Subject: Robot vacuum with self-emptying dock

Hello,

We mould and assemble small household appliances under contract, and a retail chain wants a robot vacuum cleaner with a dock that empties it. They expect to sell 50,000 sets a year in the lower middle of the market, so cost counts at every step, though it must not feel like a toy.

It will work in flats with hard floors, carpets, pets and low furniture. The body should be no more than 400 mm across and 110 mm high, and should cross 20 mm door sills. We want 0.25 m/s, a main cleaning track of at least 140 mm, dirt picked up along walls, and a fan rated at 2,500 Pa or more. It must map rooms and find its way in the dark, and run for 40 minutes at full suction. Its own bin should hold 0.4 litres and must not spill when carried.

The dock should hold at least 2.5 litres of dirt, and the owner should never see loose dust when clearing it out. Keep the dock within 320 mm wide and 270 mm high. With the robot parked, the set may stand out 550 mm from the wall, not counting the mains plug. Robot and dock together should weigh less than 6.5 kg.

The dock runs on 230 V, draws 970 W at most, and takes the two-pole C17 mains lead that we stock. The set has to pass EN 60335-1 and EN 60335-2-2.

Hair is the usual complaint, so the brushes must come out without opening the body.

Our toolroom builds moulds that open straight, with side slides, but no lifters or unscrewing cores. Assembly is by hand with electric screwdrivers. We buy in motors, cells and sensors.

Regards,
Product management

---

## What the flat asks of it

I allow 3.2 kg for the robot and 2.5 kg for the dock. The dock's share is short: blower and supply take 1.2 kg, and its four largest mouldings about 1.4 kg, so the split must be worked out again. Four cases size the parts:

- **Carpet:** rolling drag of 0.15 × 31 N = 4.7 N, plus 3 N from the main roller, makes 7.7 N.
- **Sill:** a 70 mm wheel on a 20 mm edge has a lever of √(35² − 15²) = 31.6 mm. With half the robot on it, it needs 15.7 N × 0.0316 m = 0.50 N·m.
- **One wheel on an edge:** it may carry the whole 31 N, which I round up to 32 N for its parts.
- **Emptying:** I design the dock's bag chamber for 20 kPa of suction.

## Where everything goes

| Choice | Taken | Alternative | Why it loses |
|---|---|---|---|
| Finding its way | Spinning laser in a turret, top at 96 mm | Camera in the deck, below the bumper's 81.5 mm top | Saves 14.5 mm that we don't need, and fails in the dark |
| Wheel motor | On the swing arm's pivot, ahead of the tyre | In line with the axle | Two 34 mm motors inboard of the tyres leave 146 mm; the roller's ends take 35 mm, so the track is about 111 mm |
| Emptying port | Bin's rear wall | Bin's floor | The 34 × 16 mm port needs a duct 48 × 11 mm, about 16 mm high with walls; the robot clears the floor by 8 mm, so it would need a ramp |
| Dock tower | Overhangs the robot's tail, with a bay 40 mm deep | Wholly behind it | 537 mm from the wall instead of 497 mm |
| Dirt store | 3 litre bag | Loose box | Dust flies when the box is tipped out |

The roller lies between the wheels and the bin behind it, so dirt takes the shortest way. Fan, battery and main board fill the front. In the dock, the blower stands under the bag.

## Wheels that climb and drop

Each wheel hangs on an arm pivoted 59.5 mm ahead of its axle. It drops 26 degrees, or 26 mm. The arm is also the gearbox: four spur stages give 60:1.

The tension spring pulls with 0.326 N/mm × 34.4 mm = 11.2 N on a 27 mm horn, which gives 5.1 N at the tyre, and 3.3 N at full drop. Rated torque adds 0.2 / 0.0595 = 3.4 N. The body therefore keeps its height while each wheel carries more than 8.5 N, or 54% of the weight for the pair. That is to be weighed.

The tyre's middle lies only 1.5 mm from the middle of the inner axle bush, so the axle hardly bends. In front, the floor rises at 30 degrees, and the lowest screw heads under the bumper stand 20.9 mm up.

## What each drive needs and gets

| Drive | Needs | Gets |
|---|---|---|
| Two wheels | 7.7 N on carpet; 0.50 N·m each at a sill | 2 × 0.2 / 0.035 = 11.4 N rated; 0.9 N·m peak each |
| Main roller, 1,200 rpm | 3 N at the bristles, 0.06 N·m | 0.06 N·m rated; that is 7.5 W from a 12 W motor through 8.3:1, with no margin, so the guessed 3 N must be measured before the motor is chosen |
| Side brush, 150 rpm | About 0.3 N at 85 mm, to be tested | 0.03 N·m rated, 0.15 peak |
| Lidar head, 300 rpm | Friction of bearing and slip ring, to be tested | 0.003 N·m |
| Fan, 18,000 rpm | 0.01 N·m, 19 W at the shaft | 25 W of electrical input |
| Dock blower, 32,000 rpm | 0.18 N·m, 600 W at the shaft | 950 W of electrical input |

The last wheel pinion is the weak tooth. At rated torque it bends at 15 N / (5.4 × 0.8 × 0.3) = 12 MPa. At the 0.9 N·m peak this is about 53 MPa, above the 45 MPa or so at which damp PA6 yields. Stalls must be cut short, and the teeth widened before release; a lower current limit would take torque that sills need.

## Dirt, hair and air

The roller's frame rises 5.5 degrees and sinks 1.5, to follow carpet. A silicone bellows leads from it to the bin. A silicone flap shuts the bin's inlet when the fan stops. Air leaves through a pleated filter, then the fan, then foam behind the side vents.

The roller's guard unclips from below. The side brush has one screw, and the caster pulls out. The brush reaches 56 mm past the bumper, on the right side only.

## Parking and emptying

The robot backs in without a ramp. Two low chocks meet its tyres and square it, so the bin's 39 mm emptying flap swings into a port 48 mm wide. A soft lip seals around the port.

The lid is the largest panel under suction that has no posts to prop it. With one rib every 21 mm over a 151 mm span, the moment is 0.42 N/mm × 151² / 8 = 1,200 N·mm. The section (about 475 mm⁴, 9.2 mm to the rib's tip) sees about 23 MPa; ABS yields near 40. Fatigue from repeated emptying is still to be worked out.

## Materials and processes at 50,000 a year

One cavity at a minute a shot runs about 830 hours a year, so single moulds suffice for the large shells. Walls are mostly 2 mm, with 0.6 degrees of draft. Edges where the mould halves shut on each other mostly lean 4 degrees. Slides form hooks and side openings. The roller guard's barbs are reached through windows in its plate, so nothing needs a lifter. Tapping screws replace moulded threads.

| Pieces | Material | Process |
|---|---|---|
| Robot shells, ducts, bin, wheel hubs | ABS | Injection moulding |
| Top cover, turret guard, bumper | PC-ABS, for knocks | Injection moulding |
| Dock housings | ABS V0, near mains | Injection moulding |
| Arm plates and cases | PA6-GF30, for stiff gear centres | Injection moulding |
| Gears | Acetal against PA6 | Injection moulding |
| Keys, bumper window | PC | Injection moulding |
| Tyres, brush arms | TPE | Injection moulding |
| Flaps, bellows, port seal | Silicone | Pressed |
| Roller sleeve; blower mounts | Natural rubber; EPDM | Pressed |
| Gaskets | Foam | Die-cut |
| Contacts | Phosphor bronze | Stamped, gold-plated |
| Axles; caster stem | Stainless steel | Turned; cold-formed, groove rolled |
| Roller tube; riser | ABS; PVC tube | Sawn; turned ends |

Motors, fan, blower, battery, sensors, bearings, pleated filters, bags and mains supply are bought. Springs are coiled from spring wire to our sizes.

## Leads

At full load the robot draws about 55 W, or 3.8 A at 14.4 V. That is too much for one 3 A contact, so the battery lead has two for each pole. Wheel leads leave the arm near its pivot, where they move least. Rear leads lie in a trough under the top cover, clear of the bin. The bag tub's lead is coiled, so it can be plugged before the tub goes in.

## Building and mending

Arms, roller frame, lidar and bin are built aside. The chassis takes its drives from above, then fan, duct and board. The upper shell closes it, and the lidar, keys and top cover follow. Bumper, battery and side brush go on last. The dock is built up from its base.

## Check against the brief

| Target | Verdict |
|---|---|
| 400 mm across, 110 mm high | Met: 346 mm, without the soft side brush, and 96 mm |
| Dock 320 × 270 mm; 550 mm from wall | Met: 282 × 240 mm; 497 mm with the brush at full reach, or about 530 mm with the gap behind the dock that the lid needs to open fully |
| Under 6.5 kg | 5.7 kg estimated; to be weighed |
| 0.25 m/s | Met: 0.29 m/s at 80 rpm |
| 140 mm track | Met: 154 mm |
| Dirt along walls | To be tested; on the right side only |
| 20 mm sill | To be tested; torque suffices while both wheels share the load, but one wheel under the whole robot needs 0.98 N·m and has 0.9, so the gearing must go from 60:1 to about 66:1, which still gives 0.27 m/s. Grip is open: a smooth tyre would need a friction of 31.6 / 15 = 2.1, so the tread must hook the edge, or the wheels must grow |
| 2,500 Pa fan | Met: rated 3,000 Pa |
| Mapping in the dark | To be tested |
| 40 minutes | To be tested; 46 Wh / 55 W = 50 minutes |
| Bin 0.4 l, no spills | About 0.49 l, met; spilling to be tested |
| Dock 2.5 l, no loose dust | 3 l bag, met; dust to be tested, once the bag's collar has a shutter: its 30 mm mouth is still open when it is lifted out |
| 230 V, 970 W, C17 lead | Voltage and lead met, with a C18 inlet; power to be tested, since the 950 W blower leaves 20 W for the supply and its losses; if that is too little, charging must pause while it blows |
| EN 60335 | To be tested |
| Brushes out without opening the body | Met |
| Lower-middle cost | Not costed |

I accept these weak spots:

- A worn wheel drive means opening the robot, since its housing is screwed on from inside.
- The tyres press with only 3.3 N at full drop. This one stays open with the sill: if they slip there, the springs must be stronger.
- The drive motors have brushes that wear.
- The dock has no lamp, so the robot must speak its warnings.

design.py (build123d, millimetres) builds the pieces and their assembly, and ends with product, the parts list, where each made piece names the folder of its shop programs. Its other words: bodies: what moves as one, the first standing still; joins: how the copies of a body hold; joints: a tree, each at 0 in the pose drawn; stops: copies that meet at the end of a range; couples: gears, screws, belts and cables; followers: pushed along until they touch; springs: their two ends; cables: drawn only; order: each copy with the way it comes from, and how far; show: about six seconds of the product at work; bends: pressed aside as the other moves; limbs: a latch, tab or flap that bends as part of its piece; yearly: how many are made in a year; spec: the ratings, loads, sizes and flows of such a product; drives: what moves each axis. Part 1 of 5:

FILE: design.py
"""Lidar robot vacuum, parked rear first at its self-emptying dock.

The origin is on the floor under the robot's centre. The robot faces -y; its left side is +x.
"""
import math
from functools import cache

from build123d import *


EDGE = 0.3  # chamfer of shaft ends, and lead-in of bores

# Mouldings
WALL = 2
DRAFT = 0.6
SHUT_OFF = 4  # lean of an edge along which cavity and core shut on each other
CORNER_R = WALL / 2  # inside corners between walls
PLAY = 0.25  # between mouldings that move on each other
BOSS_D, PILOT_D, PASS_D, PILOT_DEPTH = 6.2, 2.3, 3.2, 8.5  # for 2.9 tapping screws
SMALL_BOSS_D, SMALL_PILOT_D, SMALL_PASS_D, SMALL_PILOT_DEPTH = 4.8, 1.75, 2.5, 5.5  # for 2.2 tapping screws
PRESS, HUB_PRESS, PIN_PRESS = 0.09, 0.06, 0.02  # interference of knurls and bushes in plastics; less in the ABS of wheel hub, hinge lugs and idle plug, which would crack
BOND_GAP, CRUSH = 0.25, 0.05  # round a bonded bearing: more than its moulded seat scatters; the interference of the six ribs that centre it
GASKET_T, FOAM_SQUEEZE = 2.5, 0.8  # a flat foam gasket; how far it and the tray's seal are squeezed
MAGNET_D, MAGNET_T = 5, 3
BOARD_T = 1.6

# Body
FRONT_R, REAR_R, COVER_R, RIM_STEP_R = 161.2, 168.5, 153, 158.3
SLANT, SHELL_END, BUMPER_END, BUMPER_TIP_Y = 33, (153, 6), (159.5, -1), 6.2  # the slanted ends of rear shell and bumper
REAR_FLAT_Y = 165.5  # facet that meets the dock
FLOOR_Z, PAN_Z, SEAM_Z, DECK_Z = 10, 12.4, 66, 74  # heights
CHASSIS_SPRUE, COVER_SPRUE, STUB_ROOM_D, STUB_ROOM_H = (0, -36), (0, 50), 8, 0.6  # chassis and bottom cover each have room for the other's sprue stub
COVER_Z, TOP_Z, BAND_Z, RIM_Z = 76, 78, 78.5, 80
LOW_WALL_Y = -20  # ahead of this the chassis wall ends at axle height
NOSE_Y, NOSE_ANGLE = -141, 30  # the floor rises from here, to ride up a 20 mm threshold
SHELL_POSTS = [(s * x, y) for x, y in ((153, 30), (95, 122), (88, -84), (30, -147)) for s in (1, -1)]
POST_Z, PILOT_POSTS, COLLAR_H = 62, SHELL_POSTS[2:6], 2.4  # collars on these posts locate the upper shell
COVER_HOOKS, HOOK_W, HOOK_T, BARB, HOOK_CATCH_Z = [(138, 48), (60, 128), (120, -84), (66, -128)], 8, 1.2, 0.7, 69
BOTTOM_R, BOTTOM_SCREWS = 151, [(s * x, y) for x, y in ((34, -112), (136, 45), (89, 92)) for s in (1, -1)]

# Turret and lidar
LIDAR_AT, TURRET_R, TURRET_HOLE_R, TURRET_Z = (0, -27), 38.3, 39.9, 96
GUARD_Z, GUARD_FLANGE_T, GUARD_FLANGE_R, GUARD_SILL_Z, VISOR_Z, PILLAR_W, PILLAR_T, PILLARS = 72, 1.8, 50.5, COVER_Z - 0.3, 91, 6, 4, 4
TURRET_TRAVEL, SHOULDER_Z = 1.2, GUARD_Z + GUARD_FLANGE_T + 0.2  # the guard slides back against a spring, under screws that seat on shoulders
TURRET_SWITCH, TURRET_POCKET_Z, TURRET_FINGER = (-14, 31.8), 68.2, (-16.5, 52.8)  # the switch's centre and floor; the guard's finger from the lidar's axis
TURRET_SPRING_Y, TURRET_SPRING_L = LIDAR_AT[1] + GUARD_FLANGE_R + 0.5, 10.5
DECK_RIB_X, STRUT_AT, STRUT_GAP = -57, (13, -71), 0.2  # they pass a foot's load from the turret to bulkhead and battery bay
VANES, VANE_W, INDEX_VANE_W = 15, 4, 2  # the one narrow vane marks the lidar's zero
GUARD_SCREW_R, GUARD_SCREW_ANGLES, LIDAR_SCREW_R, LIDAR_SCREW_ANGLES = 45.5, (60, 180, 300), 43, (45, 135, 270)
LIDAR_Z, LIDAR_BEARING_Z, BELT_Z, TABLE_Z, HEAD_R, HEAD_TOP_Z = 60, 63, 66, 71, 31.5, 92.5
LIDAR_MOTOR_AT, LIDAR_MOTOR_SCREWS = (-35, -17), [(-3.5, 7.2), (3.5, -7.2)]  # from the lidar's axis; from the motor's
BELT_T, BIG_PULLEY_R, SMALL_PULLEY_R, PULLEY_H, PULLEY_D, PULLEY_BORE, GROOVE_W = 1.5, 26.5, 4, 5, 10.5, 2 - PRESS, 2
HEAD_SCREWS, HEAD_SCREW_Z, RANGER_PEGS, RANGER_H, ANGLE_SENSOR_AT = [(19, 13), (-19, 13)], 79, [(15, -10), (-15, -10)], 17, (0, 21.3)

# Keys
KEYS_Y, PILL_L, PILL_W, POWER_KEY_D, KEY_PITCH = -102.5, 54, 17.2, 20, 18
KEY_Z, KEY_FLANGE_Z, KEY_TRAVEL, KEY_BOARD_Z, TACT_H = 78.4, 74.4, 0.3, 68, 2.5
KEY_BOARD, KEY_BOARD_HOLES, KEY_SOCKET = (66, 33), [(x, y) for x in (-29, 29) for y in (-13, 13)], (-9, 12)

# Bumper
BUMPER_R, BUMPER_LIP_R, BUMPER_RIM_R, BUMPER_BEVEL_R = 172.5, 159, 166, 168.7
BUMPER_WALL, BUMPER_Z, BUMPER_TOP_Z, BUMPER_TRAVEL, BUMPER_SWAY = 2.2, 24.7, 81.5, 4, 3
STRIP_SCREW_R, STRIP_SCREW_ANGLES, STRIP_BOSS_Z = 168.6, (179, 205, 240, 270, 300, 335, 1), 32  # the two end bosses show in the gaps
STRIP_SLOT = 1.1  # travel of the strip's outer screws in their slots
GUIDE_PEG, GUIDE_PEG_D, GUIDE_POCKET, BUMPER_RIB_XS = (150, -32), 4, (143.6, 175, -38.5, -21), (75, 130)
BUMPER_SPRING_X, BUMPER_SPRING_Z, BUMPER_SPRING_Y, BUMPER_SPRING_L = 46, 42, -152, 10.5
BUMPER_STOP_XS = (-40, -14, 14, 40)
FRONT_WINDOW, WALL_WINDOW = (-36, 36, 51, 65), (-40, -22, 38, 48)
BUMP_SWITCHES, LEVER_REACH = [(50, -135.75), (-50, -135.75)], (5.5, 7.9)  # the microswitches' centres; a lever's tip from there
SWITCH_HOLES, LEVER_ROOT, LEVER_SWING, SWITCH_T = [(3.25, 1.5), (-3.25, 1.5)], (-5.3, -3.3), 22, 5.8
SWITCH_PINS, SWITCH_PIN_HOLE = [(x, 5.15) for x in (-5.08, 0, 5.08)], 1.2  # bent down into the board; common, open, closed, from the hinge's end

# Drive wheels
WHEEL_X, WHEEL_R, WHEEL_W, HUB_R, TREAD_BLOCKS = 115, 35, 17, 29.5, 24
WHEEL_STAGES = [(0.5, 12, 30), (0.6, 12, 34), (0.7, 12, 37), (0.8, 12, 33)]  # module, pinion, wheel: 60 to 1
GEAR_X = [sum(m * (a + b) / 2 for m, a, b in WHEEL_STAGES[:k + 1]) for k in range(4)]  # from the motor's axis
SHIFT, BACKLASH = 0.3, 0.18  # in modules
GEAR_PIN_D, GEAR_PIN_L, GEAR_PIN_Z, GEAR_PIN_SLOT = 2, 14, 0.9, 0.2  # between two blind holes; in the case the outer two are longer by this much
ARM_L, ARM_X, ARM_T, ARM_DROP = GEAR_X[-1], 124.5, 16, 26
ARM_NOSE_R, ARM_R, SLEEVE_R, SLEEVE_L, TRUNNION_R, HORN_H, HORN_W, SPRING_X = 13.8, 17, 14.5, 23, 4, 27, 7, 133.5
ARM_SCREWS, WHEEL_MOTOR_SCREWS = [(13.5, 11.8), (13.5, -11.8), (ARM_L + 17.5, 0)], [(0, 8.5), (0, -8.5)]
AXLE_D, HUB_SEAT_D, AXLE_FROM, AXLE_TO, AXLE_KNURLS = 5, 4.5, -14.5, 13.4, (-10.2, 7)  # the knurls run from these to the ends
AXLE_PLAY, AXLE_TAP, AXLE_DRILL, AXLE_GEAR_Z, BUSH_D, BUSH_L, BUSH_Z = 0.02, 6, 7.5, 8, 8, 4, (-10, -1.5)
WELL = (104, 141.4, -75.3, 37.5)
HOUSING_SCREWS, SPRING_POST_Y, DROP_SWITCH = [(108, -83.2), (120, 45.4), (149.3, -7)], 24, (122.5, -39.6)
SPRING_PIN_D, LOOP_REACH = 4.2, 2.5  # the spring's loops end so far beyond their pins' centres
WHEEL_SPRING_L = ARM_L + SPRING_POST_Y + 2 * LOOP_REACH
KEEPER, KEEPER_Z = (SPRING_X + 4, SPRING_X + 5.6, -44, SPRING_POST_Y - 4), 56  # a rib beside the spring's coil, between its two pins

# Caster
CASTER_Y, CASTER_WELL_R, CASTER_ROOF_Z, CASTER_TRAIL, CASTER_R, CASTER_W, CASTER_RELIEF = -131, 22, 28, 7, 9, 16, 0.6
STEM_D, STEM_Z, STEM_L, STEM_GROOVE_Z, STEM_GROOVE = 4, 20, 23.5, 40.2, (3.2, 1.2)

# Main roller and its floating frame
ROLLER_Y, ROLLER_R, ROLLER_X, ROLLER_L, TUBE_D, TUBE_WALL, BLADES, TWIST = 8, 20, -75, 154, 20, 1.5, 3, 35
HOOD_X, HOOD_END_X, POCKET_END_X, HOOD_R, POCKET_R, HOOD_Z = -79, 82.5, 91.5, 21.5, 8.2, 5
PIVOT_Y, PIVOT_Z, PIVOT_R, PIVOT_XS, PIVOT_SCREW_Y = -49, 16.5, 2.5, (96.6, -84.1), -56
PIVOT_PEG_Y = -61  # keeps the cap from turning on its screw
FLOAT, SAG = 5.5, 1.5  # degrees that the frame can rise above the floor, and sink below it
ROLLER_STAGES, ROLLER_GEAR_ANGLE = [(0.7, 12, 42), (0.7, 16, 38)], 165  # 8.3 to 1
IDLER_L, ROLLER_MOTOR_L = (sum(m * (a + b) / 2 for m, a, b in ROLLER_STAGES[k:]) for k in (1, 0))
CASE_T, SQUARE, SQUARE_PLAY, SOCKET_D, SOCKET_BUSH_D = 14, 9, 0.5, 16, 20
HOOD_SCREWS, CASE_SCREWS, ROLLER_MOTOR_SCREWS = [(8, 45.6), (34, PIVOT_Z)], [(-17.3, 0), (42, 15.4), (32, -16.8)], [(0, 8), (0, -8)]
THROAT, THROAT_Y, THROAT_WINDOW, GUARD_CLIPS, GUARD_LIP = (-32, 32, 21, 39), 32.8, 4.8, (-56, 56), (-25, 9.4)
WIPER_TABS, WIPER_TAB_W, THROAT_FACE_Y = range(-58, 63, 30), 24, 47.05

# Side brush
BRUSH_AT, BRUSH_R, BRUSH_ANGLE, TUFT_W = (-100, -104), 85, 157.7, 3.4
BRUSH_Z, BRUSH_ARM_R, BRUSH_MOTOR_AT, BRUSH_MOTOR_SCREWS = 2.5, 38, (20, -10), [(25, -1), (16, -19)]
BRUSH_ARM_Z, BRUSH_ARM_T, TUFT_T, TUFT_ROOT_R = 6.1, 3, 1.4, 24  # the arms' middle plane

# Bin and air path
BIN_X, BIN_Y, BIN_Z, BAY_Y, TRAY_Z, TRAY_SEAL, GRIP_X = 80, 48.2, 63.6, 46, 45, 3, 28
FILTER, FILTER_T = (-54, 54, 70, 126), 10
PORT, BIN_OUTLET, LID_HOOK_Y, LATCH_Y, LATCH_Z, LATCH_TRAVEL = (-17, 17, 20, 36), (13, 75, 54, 62), 92, 158.8, 54.5, 3.5
LATCH_TOP_Z = BIN_Z - WALL
FLAP_STUDS, BIN_INLET, INLET_STUDS = [(-12, 40), (12, 40)], (-31, 31, 22, 35), [(x, 39.2) for x in (-24, 0, 24)]
BIN_MAGNET_AT, BIN_REED_AT = (-68, 60), (-68, 65)  # a reed switch answers to a magnet near one of its ends
LID_GASKET_T, LID_GASKET_GAP, FLUTE, FLUTE_Z = 1.2, 0.8, (34, 52, 151, 180), 38
FAN_AT, FAN_R, FAN_Z, FAN_TOP_Z, FAN_EAR_R, FAN_EAR_ANGLES = (50, -57), 33, 19, 48, 38, (135, 230, 290)
FAN_INLET_D, FAN_OUTLET = 27, (83, 97, -42, -24)
DUCT_Z, DUCT_LID_Z, DUCT_END_Y, DUCT_SCREW_AT, PLENUM_SCREW = 51, 67.5, 45.7, (14, -40), (33, 141)
VENT_ANGLE, PLENUM_HALF, PLENUM_R, EXHAUST_FOAM_R, BIN_SEAL_T = 36, 27, 140, 153.5, 3.7  # the walled room behind the vents

# Electrics
BATTERY_BAY, BATTERY, BATTERY_SCREWS = (-60, 12, -100, -61), (70, 37, 37), [(-24, -106), (-24, -55)]
BATTERY_ROOF_Z = PAN_Z + BATTERY[2] + 0.6
BATTERY_AT, PLUG_BAY, PLUG_BAY_Z, PLUG_AT, PLUG = (-24, -79.9), (-17, 10, -63, -51), 38, (-1, -55.4), (13.2, 5.6)
BOARD_Z, BOARD_HOLES = 55, [(s * x, y) for x, y in ((72, -86), (40, -126)) for s in (1, -1)]
BOARD_OUTLINE = [(s * x, y) for s in (-1, 1) for x, y in [(60, -140), (102, -108), (102, -92), (80, -92), (80, -80)][::s]]
SOCKETS = {"right wheel": (-57, -84.5), "roller": (-43, -84.5), "battery": (-28, -84.5), "fan": (40, -84.5), "left wheel": (57, -84.5),
           "side brush": (-84, -97), "speaker": (-94, -97), "wall": (-82, -106), "cliff 1": (21, -134), "cliff 2": (-21, -134), "cliff 3": (95, -97), "cliff 4": (-94, -105),
           "lidar": (-47, -94), "keys": (-47, -103), "rear eye": (-47, -112), "charge": (-64, -97), "deck": (-64, -107)}  # these five lie under the deck's window
DECK_WINDOW, LEAD_SLOT = (-72, -37, -118, -87), (-43, -37, -90, -50)
TROUGH_X, TROUGH_W, TROUGH_Z, REAR_SLOT = -64, 12, 72, (-25, 25, 143, 150)  # the rear leads lie in a trough under the top cover
CLIFFS, CLIFF = [(s * x, y) for x, y in ((58, -135), (122, -85)) for s in (1, -1)], (12, 8)
SPEAKER_AT, SPEAKER_D, WALL_SENSOR_POST = (-122, 78), 28, (-150, -16.5)
CONTACT_X, CONTACT_Z, CONTACT_T, CONTACT_W, CONTACT_SCREW_Y, REAR_EYE = 20, 69, 0.38, 14, 158.5, (-7, 7, 70, 74)

# Dock
DOCK_X, DOCK_FRONT_Y, DOCK_REAR_Y, DOCK_BOW_R, DOCK_FRONT_R, DOCK_REAR_R = 141, 131, 308, 1300, 32, 37
TOWER_X, TOWER_REAR_Y, TOWER_FRONT_R = 140.6, 305, 31.5
DOCK_Z, TOWER_Z, DOCK_BAY_Z, CHEEK = 240, 234, 119, (119, 137)
DOCK_DRAFT = 0.52  # the tower narrows toward the floor
DOCK_WALL, FOOT_H, DOCK_BAY_Y, CENTRING_RIB = 2.6, 3, 171, (84, 147)
BASE_Z = FOOT_H + DOCK_WALL
BASE_SCREWS = [(s * x, y) for x, y in ((130.5, 182), (130.5, 240), (100, 295)) for s in (1, -1)]
FEET = [(s * x, y) for x, y in ((116, 176), (112, 284), (WHEEL_X, 33)) for s in (1, -1)]
TRAY_ROOT_X, TRAY_FRONT_Y, CHOCK_W, CHOCK_Z = 66, 48, 22, 6.5  # the base reaches under the robot, and squares it by its two tyres
SKID_Z = 0.5  # ribs under the chocks end so far above the floor
BASE_SPRUE = (-8, 248, SKID_Z)
CHOCK_Y = math.sqrt((WHEEL_R + 0.1) ** 2 - (WHEEL_R - CHOCK_Z) ** 2)
TUB, TUB_WALL, TUB_Z, TUB_POSTS = (-130, 130, 138, 295), 3, 124, [(-112, 196), (-12, 274), (112, 262), (60, 180)]  # tub and lid bear 20 kPa of suction
TUB_FLOOR_Z, FLANGE_Z = TUB_Z + TUB_WALL, TOWER_Z - 0.5
HINGE_Y, HINGE_Z, HINGE_X, HINGE_R, KNUCKLE_W, HINGE_PIN_L, LID_OPEN = 302, 232.2, 72, 3.3, 7, 16, 100
LEDGE_Y, NOTCH_Y, LID_RIB_H, LID_SEAL_T = 306.2, 294, 9, 3.5
BLOWER_AT, BLOWER_R, BLOWER_Z, BLOWER_TOP_Z, TAIL_FLAT = (-70, 240), 50, 12, 118, 10.5
FLOOR_RIB_H, CAGE_R, CAGE_H, MOTOR_FILTER_T = 5, 46, 16, 4
RISER_AT, RISER_D, RISER_WALL, RISER_Z, RISER_L = (106, 208), 34, 1.5, 51, 121
RISER_LEAD_L, RISER_LEAD_ANGLE, RISER_LEAD_R = 2, 15, 2  # lead-in for the O-ring, to ISO 3601-2
DOCK_PORT, DOCK_DUCT_Y, DOCK_DUCT_Z, BAG_X, BAG_INLET_Z = (-24, 24, 16, 45), 174, 50, 80.5, 195
COLLAR_T, COLLAR_SLOT, COLLAR_STOP, BAG_GASKET_T = 2.2, 4.9, 6, 4  # the rails squeeze the collar's gasket by a third
BAG_SENSOR_AT, GROMMET_AT, VACUUM_SWITCH_AT = (BAG_X + 1, RISER_AT[1]), (88, 234), (116, 236)
CLEAN_OUT_X, CLEAN_OUT_R, CLEAN_OUT_SCREWS = 10, 14.5, [(x, RISER_AT[1] + y) for x in (40, 100) for y in (-26, 26)]  # under the duct
CLEAN_OUT_SEAT_Z = FOOT_H + WALL + GASKET_T - FOAM_SQUEEZE
PLINTH_Z = CLEAN_OUT_SEAT_Z + DOCK_WALL
DOCK_CONTACT_W, DOCK_CONTACT_Y, DOCK_BOSS_Z = 6, 182, 56
DOCK_BOARD_AT, DOCK_BOARD, DOCK_BOARD_HOLES = (46, 208), (64, 34), [(-28, -13), (28, 13)]
SUPPLY_AT, SUPPLY_SCREWS, MAINS_INLET, BEACON = (50, 254), [(-44, 0), (44, 0)], (72.3, 99.7, 26, 46), (-8, 8, 68, 76)
DOCK_SOCKETS = {"supply": (-13, 13), "contacts": (-25, 13), "beacon": (-15, -12.5), "tub": (22, -12.5)}
EXHAUST, EXHAUST_Y, EXHAUST_T, EXHAUST_BOX_Y, GRILLE_Y = (-42, 52, 12, 78), 286.5, 12, 300, 305.6  # the filter's x and z; its seat; its box's rim; the grille's face
GRILLE_SCREWS = [(-47.5, 45), (57.5, 45)]
REED_AT, REED_MAGNET_AT, CATCH_MAGNETS = (133.2, 250), (134, 255), [(134, 172), (-134, 172)]


# Sketches

def rect(x0, x1, y0, y1, r=0):
    with BuildSketch() as s:
        with Locations(((x0 + x1) / 2, (y0 + y1) / 2)):
            RectangleRounded(abs(x1 - x0), abs(y1 - y0), r) if r else Rectangle(abs(x1 - x0), abs(y1 - y0))
    return s.sketch


def panel(w, h, r=0, at=(0, 0)):
    return rect(at[0] - w / 2, at[0] + w / 2, at[1] - h / 2, at[1] + h / 2, r)


def disc(d, *centres):
    with BuildSketch() as s:
        with Locations(*(centres or [(0, 0)])):
            Circle(d / 2)
    return s.sketch


def slot(d, travel, at, angle=0):
    with BuildSketch() as s:
        with Locations(at):
            SlotCenterToCenter(travel, d, rotation=angle)
    return s.sketch


def poly(points, r=0):
    turn = sum(a[0] * b[1] - a[1] * b[0] for a, b in zip(points, [*points[1:], points[0]]))
    with BuildSketch() as s:
        Polygon(*(points if turn > 0 else points[::-1]), align=None)
        if r:
            fillet(s.vertices(), r)
    return s.sketch


def hull(*circles):
    """The outline of a belt round circles (x, y, r), listed anticlockwise."""
    pairs = list(zip(circles, [*circles[1:], circles[0]]))
    normals = [math.degrees(math.atan2(b[1] - a[1], b[0] - a[0]) - math.acos((a[2] - b[2]) / math.dist(a[:2], b[:2]))) for a, b in pairs]
    with BuildSketch() as s:
        with BuildLine():
            for k, (a, b) in enumerate(pairs):
                start, sweep = normals[k - 1], (normals[k] - normals[k - 1]) % 360
                ThreePointArc(*(polar(a[2], start + sweep * t, a) for t in (0, 0.5, 1)))
                Line(polar(a[2], normals[k], a), polar(b[2], normals[k], b))
        make_face()
    return s.sketch


def grown(sketch, by):
    with BuildSketch() as s:
        add(sketch)
        offset(amount=by, kind=Kind.INTERSECTION)
    return s.sketch


def pattern(sketch, count, start=0):
    with BuildSketch() as s:
        with PolarLocations(0, count, start):
            add(sketch)
    return s.sketch


def teeth(module, count, shift, phase=0):
    """Spur gear, 20 degrees; tooth number one points along x, turned by phase."""
    pitch_r = module * count / 2
    base, root, tip = pitch_r * math.cos(math.radians(20)), pitch_r + module * (shift - 1.25), pitch_r + module * (shift + 1)
    involute = lambda r: math.tan(a := math.acos(min(base / r, 1))) - a
    thick = module * (math.pi / 2 + 2 * shift * math.tan(math.radians(20)) - BACKLASH / 2)
    half = lambda r: math.degrees(thick / 2 / pitch_r + involute(pitch_r) - involute(r))
    foot, edges = max(root, base), []
    for k in range(count):
        point = lambda r, side, tooth=k: polar(r, phase + 360 * tooth / count + side * half(r))
        for side in (-1, 1):
            edges.append(Edge.make_three_point_arc(*(point(r, side) for r in (foot, (foot + tip) / 2, tip))))
            if foot > root:
                edges.append(Edge.make_line(point(root, side), point(foot, side)))
        edges += [Edge.make_line(point(tip, -1), point(tip, 1)), Edge.make_line(point(root, 1), point(root, -1, k + 1))]
    with BuildSketch() as s:
        make_face(edges)
    return s.sketch


def polar(r, angle, about=(0, 0)):
    return about[0] + r * math.cos(math.radians(angle)), about[1] + r * math.sin(math.radians(angle))


def shifted(points, by):
    return [(x + by[0], y + by[1]) for x, y in points]


def both_sides(points):
    return [(s * x, y) for x, y in points for s in (1, -1)]


# Features. A sketch is drawn in x, y for the axis Z, in y, z for X, and in x, z for Y.

def prism(sketch, a, b, axis="Z", draft=None):
    """The sketch extruded from a to b on an axis, narrowing by the draft; lands of 3 mm or less stay straight."""
    plane, sign = {"X": (Plane.YZ, 1), "Y": (Plane.XZ, -1), "Z": (Plane.XY, 1)}[axis]
    start, way = plane.offset(sign * a), plane.z_dir * sign * (b - a)
    angle = DRAFT * (abs(b - a) > 3.01) if draft is None else draft
    solids = [Solid.extrude(start * face, way) for face in sketch.faces()]
    if angle:
        walls = lambda solid: [f for f in solid.faces() if abs(f.normal_at().dot(plane.z_dir)) < 0.5]
        solids = [s.draft(walls(s), Plane(start.origin, z_dir=way), angle) for s in solids]
    return Part(solids)


def pad(sketch, a, b, axis="Z", draft=None):
    add(prism(sketch, a, b, axis, draft))


def cut(sketch, a, b, axis="Z", draft=None):
    add(prism(sketch, a, b, axis, draft), mode=Mode.SUBTRACT)


def bar(sketch, a, b, axis="Z"):
    pad(sketch, a, b, axis, 0)


def bore(sketch, a, b, axis="Z"):
    cut(sketch, a, b, axis, 0)


def lead_in(d, centres, mouth, way, axis="Z"):
    """Chamfers bores of diameter d that run from mouth toward way (1 or -1)."""
    cut(disc(d + 2 * EDGE, *centres), mouth, mouth + way * 1.5 * EDGE, axis, 45)


def remove(*solids):
    add(list(solids), mode=Mode.SUBTRACT)


def turned(profile, mode=Mode.ADD):
    """A profile of (radius, z) revolved about z."""
    return revolve(Plane.XZ * poly(profile), Axis.Z, mode=mode)


def boot(mouth, profile):
    """A section of (distance from the mouth's edge, y) swept round a mouth that faces along y."""
    bounds = mouth.bounding_box()
    section = Plane.XY.offset(bounds.center().Y) * poly([(bounds.max.X + u, y) for u, y in profile])
    return sweep(section, (Plane.XZ * mouth).wire())


def magnet_seats(points, root, top):
    pad(disc(MAGNET_D + 2.4, *points), root, top)
    bore(disc(MAGNET_D + 0.15, *points), top, top + math.copysign(MAGNET_T, root - top))


def bosses(points, root, top, small=False, axis="Z", wall=WALL, deeper=0):
    """Screw bosses from root to top, with pilot holes; tall ones are cored from the other side of their wall."""
    d, pilot, depth = (SMALL_BOSS_D, SMALL_PILOT_D, SMALL_PILOT_DEPTH) if small else (BOSS_D, PILOT_D, PILOT_DEPTH)
    way = math.copysign(1, top - root)
    pad(disc(d, *points), top, root, axis, -1 if small else -DRAFT)
    cut(disc(pilot + 0.1, *points), top, top - way * (depth + deeper), axis, 0.8 if small else DRAFT)
    lead_in(pilot + 0.1, points, top, -way, axis)
    if abs(top - root) > depth + 6:
        cut(disc(d - 2.4, *points), top - way * (depth + 1.5), root - way * wall, axis, -DRAFT)


def pilot_collars(points, root, top):
    """Rings that take a screw boss of the mating piece."""
    pad(disc(BOSS_D + 3, *points), root, top)
    cut(disc(BOSS_D + 0.3, *points), root, top, draft=-DRAFT)
    lead_in(BOSS_D + 0.3, points, top, math.copysign(1, root - top))


def switch_seat(at, z, floor):
    """A microswitch stands on a peg, and a 1.9 screw holds it."""
    peg, screw_at = shifted(SWITCH_HOLES, at)
    bar(disc(1.85, peg), z, z + 3)
    pad(disc(4.4, screw_at), floor, floor - 2.6)
    bore(disc(1.5, screw_at), floor - 2.6, z)


def round_rim(part, z, r):
    """Rounds the outer edge of the face at height z."""
    face = part.faces().filter_by(Plane.XY).filter_by(lambda f: abs(f.center().Z - z) < 1e-4).sort_by(SortBy.AREA)[-1]
    fillet(face.outer_wire().edges(), r)


def inside_corners(part):
    """The sharp edges in which two faces meet hollow."""
    first, hollow = {}, ShapeList()
    for face in part.faces():
        for edge in face.edges():
            at, other = edge @ 0.5, first.setdefault(edge, face)
            if face.normal_at(at).cross(edge % 0.5).dot(other.normal_at(at)) > 0.6:
                hollow.append(edge)
    return hollow


def round_inside(part, r=CORNER_R, where=lambda at: True):
    """Rounds the inside corners that the piece has so far, or those whose middles lie somewhere."""
    fillet(inside_corners(part).filter_by(lambda edge: where(edge @ 0.5)), r)


def level(*heights):
    return lambda at: any(abs(at.Z - z) < 0.01 for z in heights)


# Chassis and shells

def behind(point):
    """All that lies behind the two slanted lines through this point and its mirror image."""
    (x0, y0), (x1, y1) = polar(-15, SLANT, point), polar(40, SLANT, point)
    return poly([(-x0, y0), (x0, y0), (x1, y1), (x1, 200), (-x1, 200), (-x1, y1)])


@cache
def body_outline():
    return disc(2 * FRONT_R) + (disc(2 * REAR_R) & behind(SHELL_END) & rect(-200, 200, -200, REAR_FLAT_Y))


def at_vents(across, out):
    """A point so far out toward the vents, and so far across."""
    return polar(across, VENT_ANGLE - 90, polar(out, VENT_ANGLE))


def vent_rect(half, near, far, r=0):
    return Rot(0, 0, VENT_ANGLE - 90) * rect(-half, half, near, far, r)


DUCT_SCREWS = [DUCT_SCREW_AT, *[at_vents(*at) for at in both_sides([PLENUM_SCREW])]]


def well_outline(side, by=0):
    return rect(side * (WELL[0] - by), side * (WELL[1] + by), WELL[2] - by, WELL[3] + by, 2 + by)


def door_outline():
    return grown(rect(*BATTERY_BAY[:3], PLUG_BAY[3], 2), 2.5) + hull(*[(*p, 4.5) for p in BATTERY_SCREWS])


def roller_opening():
    return rect(HOOD_X - 2, POCKET_END_X + 4, GUARD_LIP[0] - 1, 38.5, 2) + rect(HOOD_X - CASE_T - 6, HOOD_X + 3, -33, 38.5, 2)


def speaker_grille():
    return disc(3.2, SPEAKER_AT, *[polar(r, a, SPEAKER_AT) for r, step in ((5, 60), (10, 30)) for a in range(0, 360, step)])


def saddles(side):
    """The bores in which a wheel arm swings; chassis and wheel housing each hold half."""
    at = (-ARM_L, WHEEL_R)
    return [prism(disc(2 * (SLEEVE_R + PLAY), at), side * (WELL[0] + 1), side * (WELL[0] - 3), "X", 0),
            prism(disc(2 * (TRUNNION_R + PLAY), at), side * (WELL[1] - 1), side * (WELL[1] + 3.2), "X", 0)]


def nose(z):
    """What lies under the ramp whose foot is at height z."""
    slope = math.tan(math.radians(NOSE_ANGLE))
    return prism(poly([(NOSE_Y + 10, z - 10 * slope), (NOSE_Y - 30, z + 30 * slope), (NOSE_Y - 30, z - 10 * slope)]), -110, 110, "X", 0)


def guide_slot(side):
    """A V that centres the bumper, and drives it back onto its switches when it is pushed from the side."""
    x, y, r, end = side * GUIDE_PEG[0], GUIDE_PEG[1], GUIDE_PEG_D / 2 + PLAY, BUMPER_TRAVEL + 0.6
    return hull(*[(x + u, y + v, r) for u, v in ((0, PLAY), (BUMPER_SWAY, BUMPER_SWAY), (BUMPER_SWAY, end), (-BUMPER_SWAY, end), (-BUMPER_SWAY, BUMPER_SWAY))])


def chassis_notches():
    """Where the wall is open to the top: behind the bumper, and for the bin."""
    return [prism(rect(-175, 175, -175, LOW_WALL_Y), SEAM_Z, WHEEL_R, draft=SHUT_OFF), prism(rect(-BIN_X - 0.4, BIN_X + 0.4, BAY_Y - 0.55, 180), SEAM_Z, PAN_Z)]


def chassis_windows():
    vents = Sketch([rect(y, y + 17, z, z + 3).face() for y in (78, 98) for z in range(16, 50, 5)])
    return {"+X": prism(vents, 118, 160, "X", 0), "+Y": prism(grown(rect(*THROAT, 3), THROAT_WINDOW), BAY_Y - 4, BAY_Y + 1, "Y", 0)}


def make_chassis():
    outside, (front_notch, bin_bay) = prism(body_outline(), SEAM_Z, FLOOR_Z), chassis_notches()
    guide_z, (x0, x1, y0, y1), caster = BUMPER_Z + 0.3, GUIDE_POCKET, (0, CASTER_Y)
    with BuildSketch() as inside:
        add(grown(body_outline(), -WALL))
        fillet(inside.vertices().filter_by(lambda v: abs(v.X) > COVER_R and v.Y > 1), WALL)
    with BuildPart() as p:
        add(outside)
        remove(prism(inside.sketch, SEAM_Z, PAN_Z) - nose(PAN_Z), front_notch)
        # Bin bay and its bulkhead
        pad(rect(-BIN_X - 2.6, BIN_X + 2.6, BAY_Y - 2.6, 180), PAN_Z, SEAM_Z)
        for s in (1, -1):  # blunt the corners at the outer wall
            pad(poly([(s * (BIN_X + 1), 140), (s * (BIN_X + 6.5), 143.5), (s * (BIN_X + 1), 146)]), PAN_Z, SEAM_Z)
        remove(bin_bay)
        cut(rect(-90, 90, BAY_Y - 8, BAY_Y + 0.5), SEAM_Z, DUCT_Z)
        cut(rect(-GRIP_X - 0.6, GRIP_X + 0.6, BOTTOM_R + 0.5, 180, 3), FLOOR_Z, PAN_Z)  # for the lip under the bin
        # Wells of caster and wheels, and the plenum behind the vents, which the air duct roofs
        pad(disc(2 * (CASTER_WELL_R + WALL), caster), PAN_Z, CASTER_ROOF_Z + WALL)
        for side in (1, -1):
            pad(well_outline(side, WALL), WHEEL_R, PAN_Z, draft=-DRAFT)
            pad(rect(side * (WELL[1] + 1), side * 150, -70, -62), PAN_Z, WHEEL_R)  # blunts the wedge at the outer wall
        pad(vent_rect(PLENUM_HALF + 2.4, PLENUM_R - 2.4, 172) - vent_rect(PLENUM_HALF, PLENUM_R, 175), PAN_Z, DUCT_Z)
        add(outside, mode=Mode.INTERSECT)
        round_inside(p, where=lambda at: level(PAN_Z)(at) or abs(at.X) < COVER_R and not level(DUCT_Z)(at))
        # Pockets for the bumper's guides, the tabs that seat its springs, webs to two of the duct's posts, and stiffening ribs
        for side in (1, -1):
            pad(rect(side * (x0 - 1), side * x1, y0 - WALL, y1 + WALL), PAN_Z, guide_z + WALL)
            pad(panel(9, 2.4, at=(side * BUMPER_SPRING_X, BUMPER_SPRING_Y + 1.2)), BUMPER_SPRING_Z + 5, PAN_Z, draft=-DRAFT)
            pad(panel(2, 8, at=(side * BUMPER_SPRING_X, BUMPER_SPRING_Y + 5)), BUMPER_SPRING_Z, PAN_Z, draft=-DRAFT)
            pad(panel(9, 6, at=(side * BUMPER_SPRING_X, BUMPER_SPRING_Y - 2)), WHEEL_R - 1, PAN_Z, draft=-DRAFT)
        bosses([*both_sides(HOUSING_SCREWS), WALL_SENSOR_POST], PAN_Z, WHEEL_R, wall=3)
        pad(vent_rect(PLENUM_SCREW[0] - 1.8, PLENUM_SCREW[1] - 2, PLENUM_SCREW[1] + 2) - vent_rect(PLENUM_HALF + 0.8, 0, 175), PAN_Z, DUCT_Z)
        for start, end, y in ((83, 113, 80), (-160, -138, 60), (-104, -83, 60), (-146, -83, 100), (15, 116, -106)):
            pad(rect(start, end, y - 0.7, y + 0.7), PAN_Z, PAN_Z + 3)
        add(outside, mode=Mode.INTERSECT)
        pad(disc(4.6, *both_sides([(BUMPER_SPRING_X, BUMPER_SPRING_Z)])), BUMPER_SPRING_Y + 1, BUMPER_SPRING_Y - 2, "Y")
        for side in (1, -1):
            cut(well_outline(side), WHEEL_R, FLOOR_Z)
            remove(*saddles(side))
            cut(rect(side * x0, side * x1, y0, y1), FLOOR_Z, guide_z)
            cut(guide_slot(side), guide_z, guide_z + WALL)
        # Battery bay, open below, with a niche for the pack's plug
        pad(grown(door_outline(), WALL), PAN_Z, PAN_Z + WALL)
        pad(grown(rect(*BATTERY_BAY, 2), WALL), PAN_Z, BATTERY_ROOF_Z + WALL)
        pad(grown(rect(*PLUG_BAY, 1), WALL), PAN_Z, PLUG_BAY_Z + WALL)
        round_inside(p, where=lambda at: level(PAN_Z + WALL)(at) and at.Y < 0)
        pad(disc(SMALL_BOSS_D + 1, *BATTERY_SCREWS), PAN_Z, PAN_Z + 7)
        cut(door_outline(), FLOOR_Z, PAN_Z)
        cut(rect(*BATTERY_BAY, 1.5), PAN_Z, BATTERY_ROOF_Z)
        round_inside(p, where=level(BATTERY_ROOF_Z))
        bore(disc(SMALL_PILOT_D, *BATTERY_SCREWS), PAN_Z, PAN_Z + SMALL_PILOT_DEPTH)
        cut(rect(*PLUG_BAY, 1), PAN_Z, PLUG_BAY_Z)
        cut(panel(*PLUG, at=PLUG_AT), PLUG_BAY_Z, PLUG_BAY_Z + WALL)
        # Caster well with the stem's bearing
        cut(disc(2 * CASTER_WELL_R, caster), FLOOR_Z, CASTER_ROOF_Z)
        round_inside(p, where=level(CASTER_ROOF_Z))
        pad(disc(9, caster), CASTER_ROOF_Z, STEM_GROOVE_Z - 0.2)
        pad(pattern(rect(3.5, CASTER_WELL_R + 1, -0.8, 0.8), 4, 45).moved(Pos(caster)), CASTER_ROOF_Z + WALL, CASTER_ROOF_Z + 9)
        bore(disc(STEM_D + PLAY, caster), CASTER_ROOF_Z, STEM_GROOVE_Z)
        lead_in(STEM_D + PLAY, [caster], CASTER_ROOF_Z, 1)
        # Opening and pivot saddles of the roller frame
        cut(roller_opening(), FLOOR_Z, PAN_Z)
        for x in PIVOT_XS:
            pad(rect(x - 2.7, x + 2.7, PIVOT_PEG_Y - 2.4, PIVOT_Y + 4.6), PAN_Z, PIVOT_Z)
            bore(disc(2.1, (x, PIVOT_PEG_Y)), PIVOT_Z, PIVOT_Z - 3)
            bore(disc(2 * PIVOT_R + PLAY, (PIVOT_Y, PIVOT_Z)), x - 3, x + 3, "X")
            bore(disc(SMALL_PILOT_D, (x, PIVOT_SCREW_Y)), PIVOT_Z, PIVOT_Z - SMALL_PILOT_DEPTH)
        # Posts for the upper shell, screwed from below
        pad(disc(9.4, *SHELL_POSTS), POST_Z, PAN_Z, draft=-DRAFT)
        cut(disc(6.2, *SHELL_POSTS), POST_Z - WALL, FLOOR_Z, draft=-DRAFT)
        cut(disc(PASS_D, *SHELL_POSTS), POST_Z - WALL, POST_Z)
        pilot_collars(PILOT_POSTS, POST_Z, POST_Z + COLLAR_H)
        # Posts for board, duct and fan
        bosses(BOARD_HOLES, PAN_Z, BOARD_Z, wall=3)
        bosses(DUCT_SCREWS, PAN_Z, DUCT_Z, wall=3)
        bosses([polar(FAN_EAR_R, a, FAN_AT) for a in FAN_EAR_ANGLES], PAN_Z, FAN_Z + 3)
        # Seats of the cliff sensors, the side brush's drive and the speaker
        for at in CLIFFS:
            cut(panel(*CLIFF, 1, at), FLOOR_Z, PAN_Z)
        cut(disc(12.2, BRUSH_AT) + disc(2.8, *shifted(BRUSH_MOTOR_SCREWS, BRUSH_AT)), FLOOR_Z, PAN_Z)
        pad(disc(SPEAKER_D + 3, SPEAKER_AT) - disc(SPEAKER_D + 0.2, SPEAKER_AT), PAN_Z, PAN_Z + 3)
        cut(speaker_grille(), FLOOR_Z, PAN_Z)
        pad(disc(SMALL_BOSS_D, *BOTTOM_SCREWS), PAN_Z, PAN_Z + 5)
        bore(disc(SMALL_PILOT_D, *BOTTOM_SCREWS), FLOOR_Z, PAN_Z + 3.8)
        cut(disc(STUB_ROOM_D, COVER_SPRUE), FLOOR_Z, FLOOR_Z + STUB_ROOM_H)
        remove(*chassis_windows().values(), nose(FLOOR_Z))
    return p.part


def make_bottom_cover():
    """It hides the chassis's cored bosses and screws."""
    under = FLOOR_Z - WALL
    with BuildPart() as p:
        pad(disc(2 * BOTTOM_R), under, FLOOR_Z)
        chamfer(p.edges().sort_by(Axis.Z)[0], 1.2)
        remove(nose(FLOOR_Z))
        cut(rect(-100, 100, -FRONT_R, NOSE_Y + 1), under, FLOOR_Z)
        wheel_cuts = [rect(s * WELL[0], s * FRONT_R, WELL[2] - 18, WELL[3], 2) for s in (1, -1)]
        cut(roller_opening() + wheel_cuts + grown(door_outline(), 0.5) + speaker_grille(), under, FLOOR_Z)
        cut(disc(2 * CASTER_WELL_R, (0, CASTER_Y)) + disc(58, BRUSH_AT), under, FLOOR_Z)
        cut(Sketch([panel(CLIFF[0] + 2.4, CLIFF[1] + 7, 1, (x, y - 3)).face() for x, y in CLIFFS[:2]]), under, FLOOR_Z)
        cut(disc(4.8, *BOTTOM_SCREWS), under, under + 0.8)
        cut(disc(SMALL_PASS_D, *BOTTOM_SCREWS), under, FLOOR_Z)
        cut(disc(STUB_ROOM_D, CHASSIS_SPRUE), FLOOR_Z, FLOOR_Z - STUB_ROOM_H)
    return p.part


def make_battery_door():
    with BuildPart() as p:
        pad(grown(door_outline(), -PLAY), FLOOR_Z + 0.4, PAN_Z)
        cut(disc(SMALL_PASS_D, *BATTERY_SCREWS), FLOOR_Z, PAN_Z)
    return p.part


def key_hole():
    return hull((-(PILL_L - PILL_W) / 2, 0, PILL_W / 2), ((PILL_L - PILL_W) / 2, 0, PILL_W / 2)) + disc(POWER_KEY_D + 1)


def shell_openings():
    """Notches for the charging contacts, and the window of the rear infrared eye."""
    notches = [prism(panel(CONTACT_W + 0.5, 8, at=(x, REAR_FLAT_Y - 0.3)), CONTACT_Z + 1, SEAM_Z, draft=-SHUT_OFF) for x in (CONTACT_X, -CONTACT_X)]
    return notches, prism(rect(*REAR_EYE), REAR_FLAT_Y - 2.6, REAR_FLAT_Y + 1, "Y", 0)


def lidar_hatch():
    return prism(Pos(LIDAR_AT) * lidar_outline(PLAY), LIDAR_Z, COVER_Z, draft=-DRAFT)


def ledge_rooms():
    """The cups of the lidar's three ledges are open toward its axis, along leaning edges."""
    rooms = Sketch([(Rot(0, 0, a) * rect(HEAD_R + 4, 60, -12, 12)).face() for a in LIDAR_SCREW_ANGLES])
    return prism(Pos(LIDAR_AT) * rooms, GUARD_Z - WALL, LIDAR_Z - WALL, draft=SHUT_OFF)


def deck_openings():
    """The window through which the upper shell's leads are plugged, the slot in which the lidar's is laid to it, and the slot through which the rear ones come up."""
    return prism(rect(*DECK_WINDOW, 2) + rect(*LEAD_SLOT) + rect(*REAR_SLOT, 1), TROUGH_Z - WALL, COVER_Z, draft=-SHUT_OFF)


def trough_outline(by=0):
    r, (x0, x1, y, _) = TROUGH_W / 2 + by, REAR_SLOT
    bend = (TROUGH_X, y - 50)
    run = hull((x0 + 6, y - 5, r), (*bend, r)) + rect(TROUGH_X - r, TROUGH_X + r, DECK_WINDOW[3] - 1, bend[1])
    branch = rect(TROUGH_X, TURRET_SWITCH[0], TURRET_SWITCH[1] + 3.5 - by, TURRET_SWITCH[1] + 7.5 + by)
    return (run + branch + rect(x0 - by, x1 + by, y - 10 - by, y + 5)) & rect(-100, 100, -100, y + 0.5)


def turret_pocket(by=0):
    (x, y), near = TURRET_SWITCH, TURRET_SPRING_Y - 7 - by
    return rect(x - 8 - by, x + 8.6 + by, near, y + 7.5 + by) + rect(x, 4.4 + by, near, TURRET_SPRING_Y + 2 + by) + rect(-3.2 - by, 3.2 + by, near, TURRET_SPRING_Y + TURRET_SPRING_L + by)

def make_upper_shell():
    outside, inside = prism(body_outline(), SEAM_Z, RIM_Z), grown(body_outline(), -WALL)
    hooks, notches, eye = both_sides(COVER_HOOKS), *shell_openings()
    guard_screws, lidar_screws = [polar(GUARD_SCREW_R, a, LIDAR_AT) for a in GUARD_SCREW_ANGLES], [polar(LIDAR_SCREW_R, a, LIDAR_AT) for a in LIDAR_SCREW_ANGLES]
    well_r, motor_at = GUARD_FLANGE_R + TURRET_TRAVEL + 0.3, shifted([LIDAR_MOTOR_AT], LIDAR_AT)[0]
    cups = prism(Pos(LIDAR_AT) * (Sketch() + lidar_ears(WALL + PLAY)), GUARD_Z - WALL, LIDAR_Z - WALL) & ledge_rooms()
    with BuildPart() as p:
        add(outside)
        # The rear rim stands above a band, and that above the ring which the bumper slides on
        cut(disc(400) - behind(SHELL_END), TOP_Z, RIM_Z)
        cut(disc(2 * RIM_STEP_R), BAND_Z, RIM_Z)
        bore(disc(2 * COVER_R + 0.3), COVER_Z, RIM_Z)
        cut(rect(-0.3, 0.3, -FRONT_R - 1, -COVER_R), TOP_Z - 0.3, TOP_Z)
        cut(inside, SEAM_Z, DECK_Z)
        cut(grown(inside, -0.1) - disc(2 * (COVER_R + WALL)), DECK_Z, COVER_Z)
        round_inside(p, where=lambda at: level(COVER_Z)(at) and math.hypot(at.X, at.Y) > COVER_R + 2 * WALL)
        # Well in which the turret guard slides, pocket for its spring and switch, and trough for the leads
        pad(disc(2 * (well_r + WALL), LIDAR_AT) + disc(33, motor_at) + trough_outline(WALL), DECK_Z, GUARD_Z - WALL)
        pad(turret_pocket(WALL), DECK_Z, TURRET_POCKET_Z - WALL)
        # The lidar stands on three sunken ledges
        add(cups)
        pad(disc(SMALL_BOSS_D, *lidar_screws), LIDAR_Z - WALL, LIDAR_Z - SMALL_PILOT_DEPTH - 1.2)
        # Two deep ribs and a strut; on the left the air duct props the well
        pad(rect(DECK_RIB_X - 0.8, DECK_RIB_X + 0.8, BATTERY_BAY[3] - 4, BAY_Y) + panel(1.6, 14, at=STRUT_AT) + panel(8, 1.6, at=STRUT_AT), GUARD_Z - WALL, BATTERY_ROOF_Z + WALL + STRUT_GAP)
        pad(rect(-0.8, 0.8, LIDAR_AT[1] + HEAD_R + 4, BAY_Y), DECK_Z, DUCT_Z + STRUT_GAP)
        pad(rect(DECK_RIB_X - 0.6, DECK_RIB_X + 0.6, BAY_Y - 6, BAY_Y - 0.2), DUCT_Z + 2, DUCT_Z + STRUT_GAP)
        cut(disc(2 * well_r, LIDAR_AT), COVER_Z, GUARD_Z)
        cut(trough_outline(), COVER_Z, TROUGH_Z)
        cut(turret_pocket(), TURRET_POCKET_Z, COVER_Z, draft=-DRAFT)
        remove(lidar_hatch(), deck_openings())
        switch_seat(TURRET_SWITCH, TURRET_POCKET_Z, TURRET_POCKET_Z - WALL)
        pad(disc(SMALL_BOSS_D, *guard_screws), GUARD_Z, SHOULDER_Z)
        pad(disc(SMALL_BOSS_D, *guard_screws), GUARD_Z - WALL, SHOULDER_Z - 8.4)
        bore(disc(SMALL_PILOT_D, *guard_screws), SHOULDER_Z, SHOULDER_Z - 7.2)
        bore(disc(SMALL_PILOT_D, *lidar_screws), LIDAR_Z, LIDAR_Z - SMALL_PILOT_DEPTH)
        pad(disc(BOSS_D, *SHELL_POSTS), POST_Z, COVER_Z, draft=-DRAFT)
        cut(disc(PILOT_D + 0.1, *SHELL_POSTS), POST_Z, DECK_Z - 1)
        lead_in(PILOT_D + 0.1, SHELL_POSTS, POST_Z, 1)
        for side in (1, -1):  # keep the wheel springs at the roots of both their pins
            pad(rect(side * KEEPER[0], side * KEEPER[1], *KEEPER[2:]), DECK_Z, KEEPER_Z)
        round_inside(p, where=lambda at: level(DECK_Z)(at) and KEEPER[0] - WALL < abs(at.X) < KEEPER[1] + WALL and KEEPER[2] - WALL < at.Y < KEEPER[3] + WALL)
        # Keys and contacts
        cut(Pos(0, KEYS_Y) * grown(key_hole(), 1.5), DECK_Z, COVER_Z)
        bosses(shifted(KEY_BOARD_HOLES, (0, KEYS_Y)), DECK_Z, KEY_BOARD_Z + BOARD_T, small=True)
        bosses(both_sides([(CONTACT_X, CONTACT_SCREW_Y)]), COVER_Z, CONTACT_Z, small=True, deeper=1.2)
        remove(*notches, eye)
        # Sleeves that the top cover's hooks catch under
        for x, y in hooks:
            sleeve = panel(HOOK_T + 1.2, HOOK_W + 0.6, at=(x - math.copysign(0.5, x), y))
            pad(grown(sleeve, 1.4), DECK_Z, HOOK_CATCH_Z)
            cut(sleeve, HOOK_CATCH_Z, COVER_Z, draft=-DRAFT)
    return p.part


def hook(x, y, root, catch, way):
    """A snap arm that hangs from root, with its barb toward way * x. The barb bears at catch on a 45 degree face, which lets go when pried."""
    face, back, tip = x + way * HOOK_T / 2, x - way * HOOK_T / 2, catch - 3
    side = poly([(back - way * 0.12, root), (face, root), (face, catch + 0.1), (face + way * (BARB + 0.1), catch - BARB),
                 (face + way * (BARB + 0.1), catch - BARB - 0.3), (face - way * 0.4, tip), (back, tip)])
    return prism(side, y - HOOK_W, y + HOOK_W, "Y", 0) & prism(panel(10, HOOK_W, at=(x, y)), root, tip)


def make_top_cover():
    with BuildPart() as p:
        pad(disc(2 * COVER_R - 0.2), COVER_Z, TOP_Z)
        round_rim(p, TOP_Z, 0.3)
        cut(disc(2 * TURRET_HOLE_R, LIDAR_AT) + Pos(0, KEYS_Y) * key_hole(), COVER_Z, TOP_Z)
        add([hook(x, y, COVER_Z, HOOK_CATCH_Z, math.copysign(1, x)) for x, y in both_sides(COVER_HOOKS)])
    return p.part


def guard_pillars():
    return pattern(rect(TURRET_R - PILLAR_T, 50, -PILLAR_W / 2, PILLAR_W / 2), PILLARS, 45)


def guard_windows():
    """The laser looks out between four pillars."""
    return prism(disc(2 * TURRET_R + 0.6) - guard_pillars(), GUARD_Z, VISOR_Z)


def make_turret_guard():
    """The turret's own bumper: what is too high for the front bumper pushes it back onto a switch."""
    (x, y), flange_top, low, play = TURRET_FINGER, GUARD_Z + GUARD_FLANGE_T, TURRET_POCKET_Z + 0.5, 0.2
    slots = [hull((u, v - play, SMALL_BOSS_D / 2 + play), (u, v + play - TURRET_TRAVEL, SMALL_BOSS_D / 2 + play)) for u, v in (polar(GUARD_SCREW_R, a) for a in GUARD_SCREW_ANGLES)]
    seat, finger = rect(-3.8, 3.8, GUARD_FLANGE_R - 2, TURRET_SPRING_Y - LIDAR_AT[1]), hull((x, GUARD_FLANGE_R - 4.5, 1.4), (x, y, 0.8))
    with BuildPart() as p:
        pad(disc(2 * TURRET_R), TURRET_Z, GUARD_Z, draft=-DRAFT)
        round_rim(p, TURRET_Z, 0.8)
        pad(disc(2 * TURRET_R + 4.6), GUARD_Z, GUARD_SILL_Z)
        pad(disc(2 * GUARD_FLANGE_R) + finger - slots, GUARD_Z, flange_top)
        pad(seat, GUARD_Z, COVER_Z - 0.6)
        pad(seat + finger, GUARD_Z, low)
        cut(disc(2 * (TURRET_R - WALL)) - guard_pillars(), GUARD_Z, TURRET_Z - WALL)
        remove(guard_windows())
    return p.part


def key(outline, flange):
    """A hollow cap whose stem stands on the switch. Its flange lies 0.4 under the top cover, which so never presses the switch."""
    with BuildPart() as p:
        pad(outline, KEY_FLANGE_Z + 1.2, KEY_Z, draft=2)
        pad(flange, KEY_FLANGE_Z, KEY_FLANGE_Z + 1.2)
        cut(grown(outline, -1.4), KEY_FLANGE_Z, KEY_Z - 1.5)
        pad(disc(3), KEY_Z - 1.5, KEY_BOARD_Z + BOARD_T + TACT_H)
    return p.part


def make_power_key():
    return key(disc(POWER_KEY_D), disc(POWER_KEY_D) + (disc(POWER_KEY_D + 3.2) & rect(-3.5, 3.5, -20, 20)))


def make_side_key():
    half = rect(7, 40, -20, 20) - disc(POWER_KEY_D + 0.6)
    pill = lambda by: hull((0, 0, PILL_W / 2 + by), ((PILL_L - PILL_W) / 2, 0, PILL_W / 2 + by))
    return key(Pos(-KEY_PITCH, 0) * (pill(-0.2) & half), Pos(-KEY_PITCH, 0) * (pill(1) & half))


# Bumper

def bumper_r(z):
    return BUMPER_R + (BAND_Z - z) * math.tan(math.radians(DOCK_DRAFT))


def bumper_band(inner, outer):
    """The ring between two distances from the bumper's outer face."""
    rim = [(bumper_r(z) + by, z) for by, z in ((inner, BUMPER_Z), (outer, BUMPER_Z), (outer, BAND_Z), (inner, BAND_Z))]
    with BuildPart() as p:
        turned(rim)
    return p.part


def bumper_ends():
    return prism(behind(BUMPER_END) + rect(-190, 190, BUMPER_TIP_Y, 200), BUMPER_Z - 1, BUMPER_TOP_Z + 1, draft=-DOCK_DRAFT)


def bumper_windows():
    return {"-Y": prism(rect(*FRONT_WINDOW, 5), -164, -180, "Y", -1), "-X": prism(rect(*WALL_WINDOW, 4), -164.5, -180, "X", -1)}


def make_bumper():
    inside = lambda z: (bumper_r(z) - BUMPER_WALL, z)
    strip_screws = [polar(STRIP_SCREW_R, a) for a in STRIP_SCREW_ANGLES]
    seats, seat_y = both_sides([(BUMPER_SPRING_X, BUMPER_SPRING_Z)]), BUMPER_SPRING_Y - BUMPER_SPRING_L
    with BuildPart() as p:
        turned([inside(BUMPER_Z), (bumper_r(BUMPER_Z), BUMPER_Z), (BUMPER_R, BAND_Z + 0.5), (BUMPER_BEVEL_R, BUMPER_TOP_Z), (BUMPER_RIM_R, BUMPER_TOP_Z),
                (BUMPER_RIM_R, RIM_Z + 0.2), (BUMPER_LIP_R, RIM_Z + 0.2), (BUMPER_LIP_R, TOP_Z + 0.4), inside(TOP_Z)])
        round_inside(p, where=level(TOP_Z))
        remove(bumper_ends())
        low, high = inside(BUMPER_Z - 1), inside(TOP_Z)
        cut(poly([low, high, *both_sides([high, low])[1::2]]), 0, BUMPER_TIP_Y + 1, "Y", -DRAFT)  # the tips flare inside, for the slide
        pad(disc(SMALL_BOSS_D + 0.6, *strip_screws), STRIP_BOSS_Z, BUMPER_Z)
        bore(disc(SMALL_PILOT_D, *strip_screws), BUMPER_Z, BUMPER_Z + SMALL_PILOT_DEPTH)
        # Spring seats, and fingers for the two switches
        add(prism(disc(7.5, *seats), seat_y - 4, seat_y, "Y") & bumper_band(-15, -1))
        pad(disc(4.6, *seats), seat_y, seat_y + 2, "Y")
        for x, y in BUMP_SWITCHES:
            add(prism(panel(9, 2.6, at=(x + LEVER_REACH[0], BOARD_Z + BOARD_T + 3.1)), -168, y - LEVER_REACH[1] - 0.3, "Y") & bumper_band(-30, -1))
        # Ribs that reach under the upper shell's wall, and four that stop on the chassis
        for x, y in both_sides([(x, -math.sqrt((FRONT_R - 4) ** 2 - x ** 2)) for x in BUMPER_RIB_XS]):
            add(prism(panel(2.2, 6.4, at=(x, SEAM_Z - 3.3)), y - 26, y, "Y") & bumper_band(-30, -1))
        wall_r = FRONT_R - (SEAM_Z - BUMPER_Z) * math.tan(math.radians(DRAFT))
        for x in BUMPER_STOP_XS:
            stop = rect(x - 1.1, x + 1.1, -175, -140) - disc(2 * wall_r, (0, -BUMPER_TRAVEL))
            add(prism(stop, BUMPER_Z, STRIP_BOSS_Z) & bumper_band(-30, -1))
        remove(*bumper_windows().values())
    return p.part
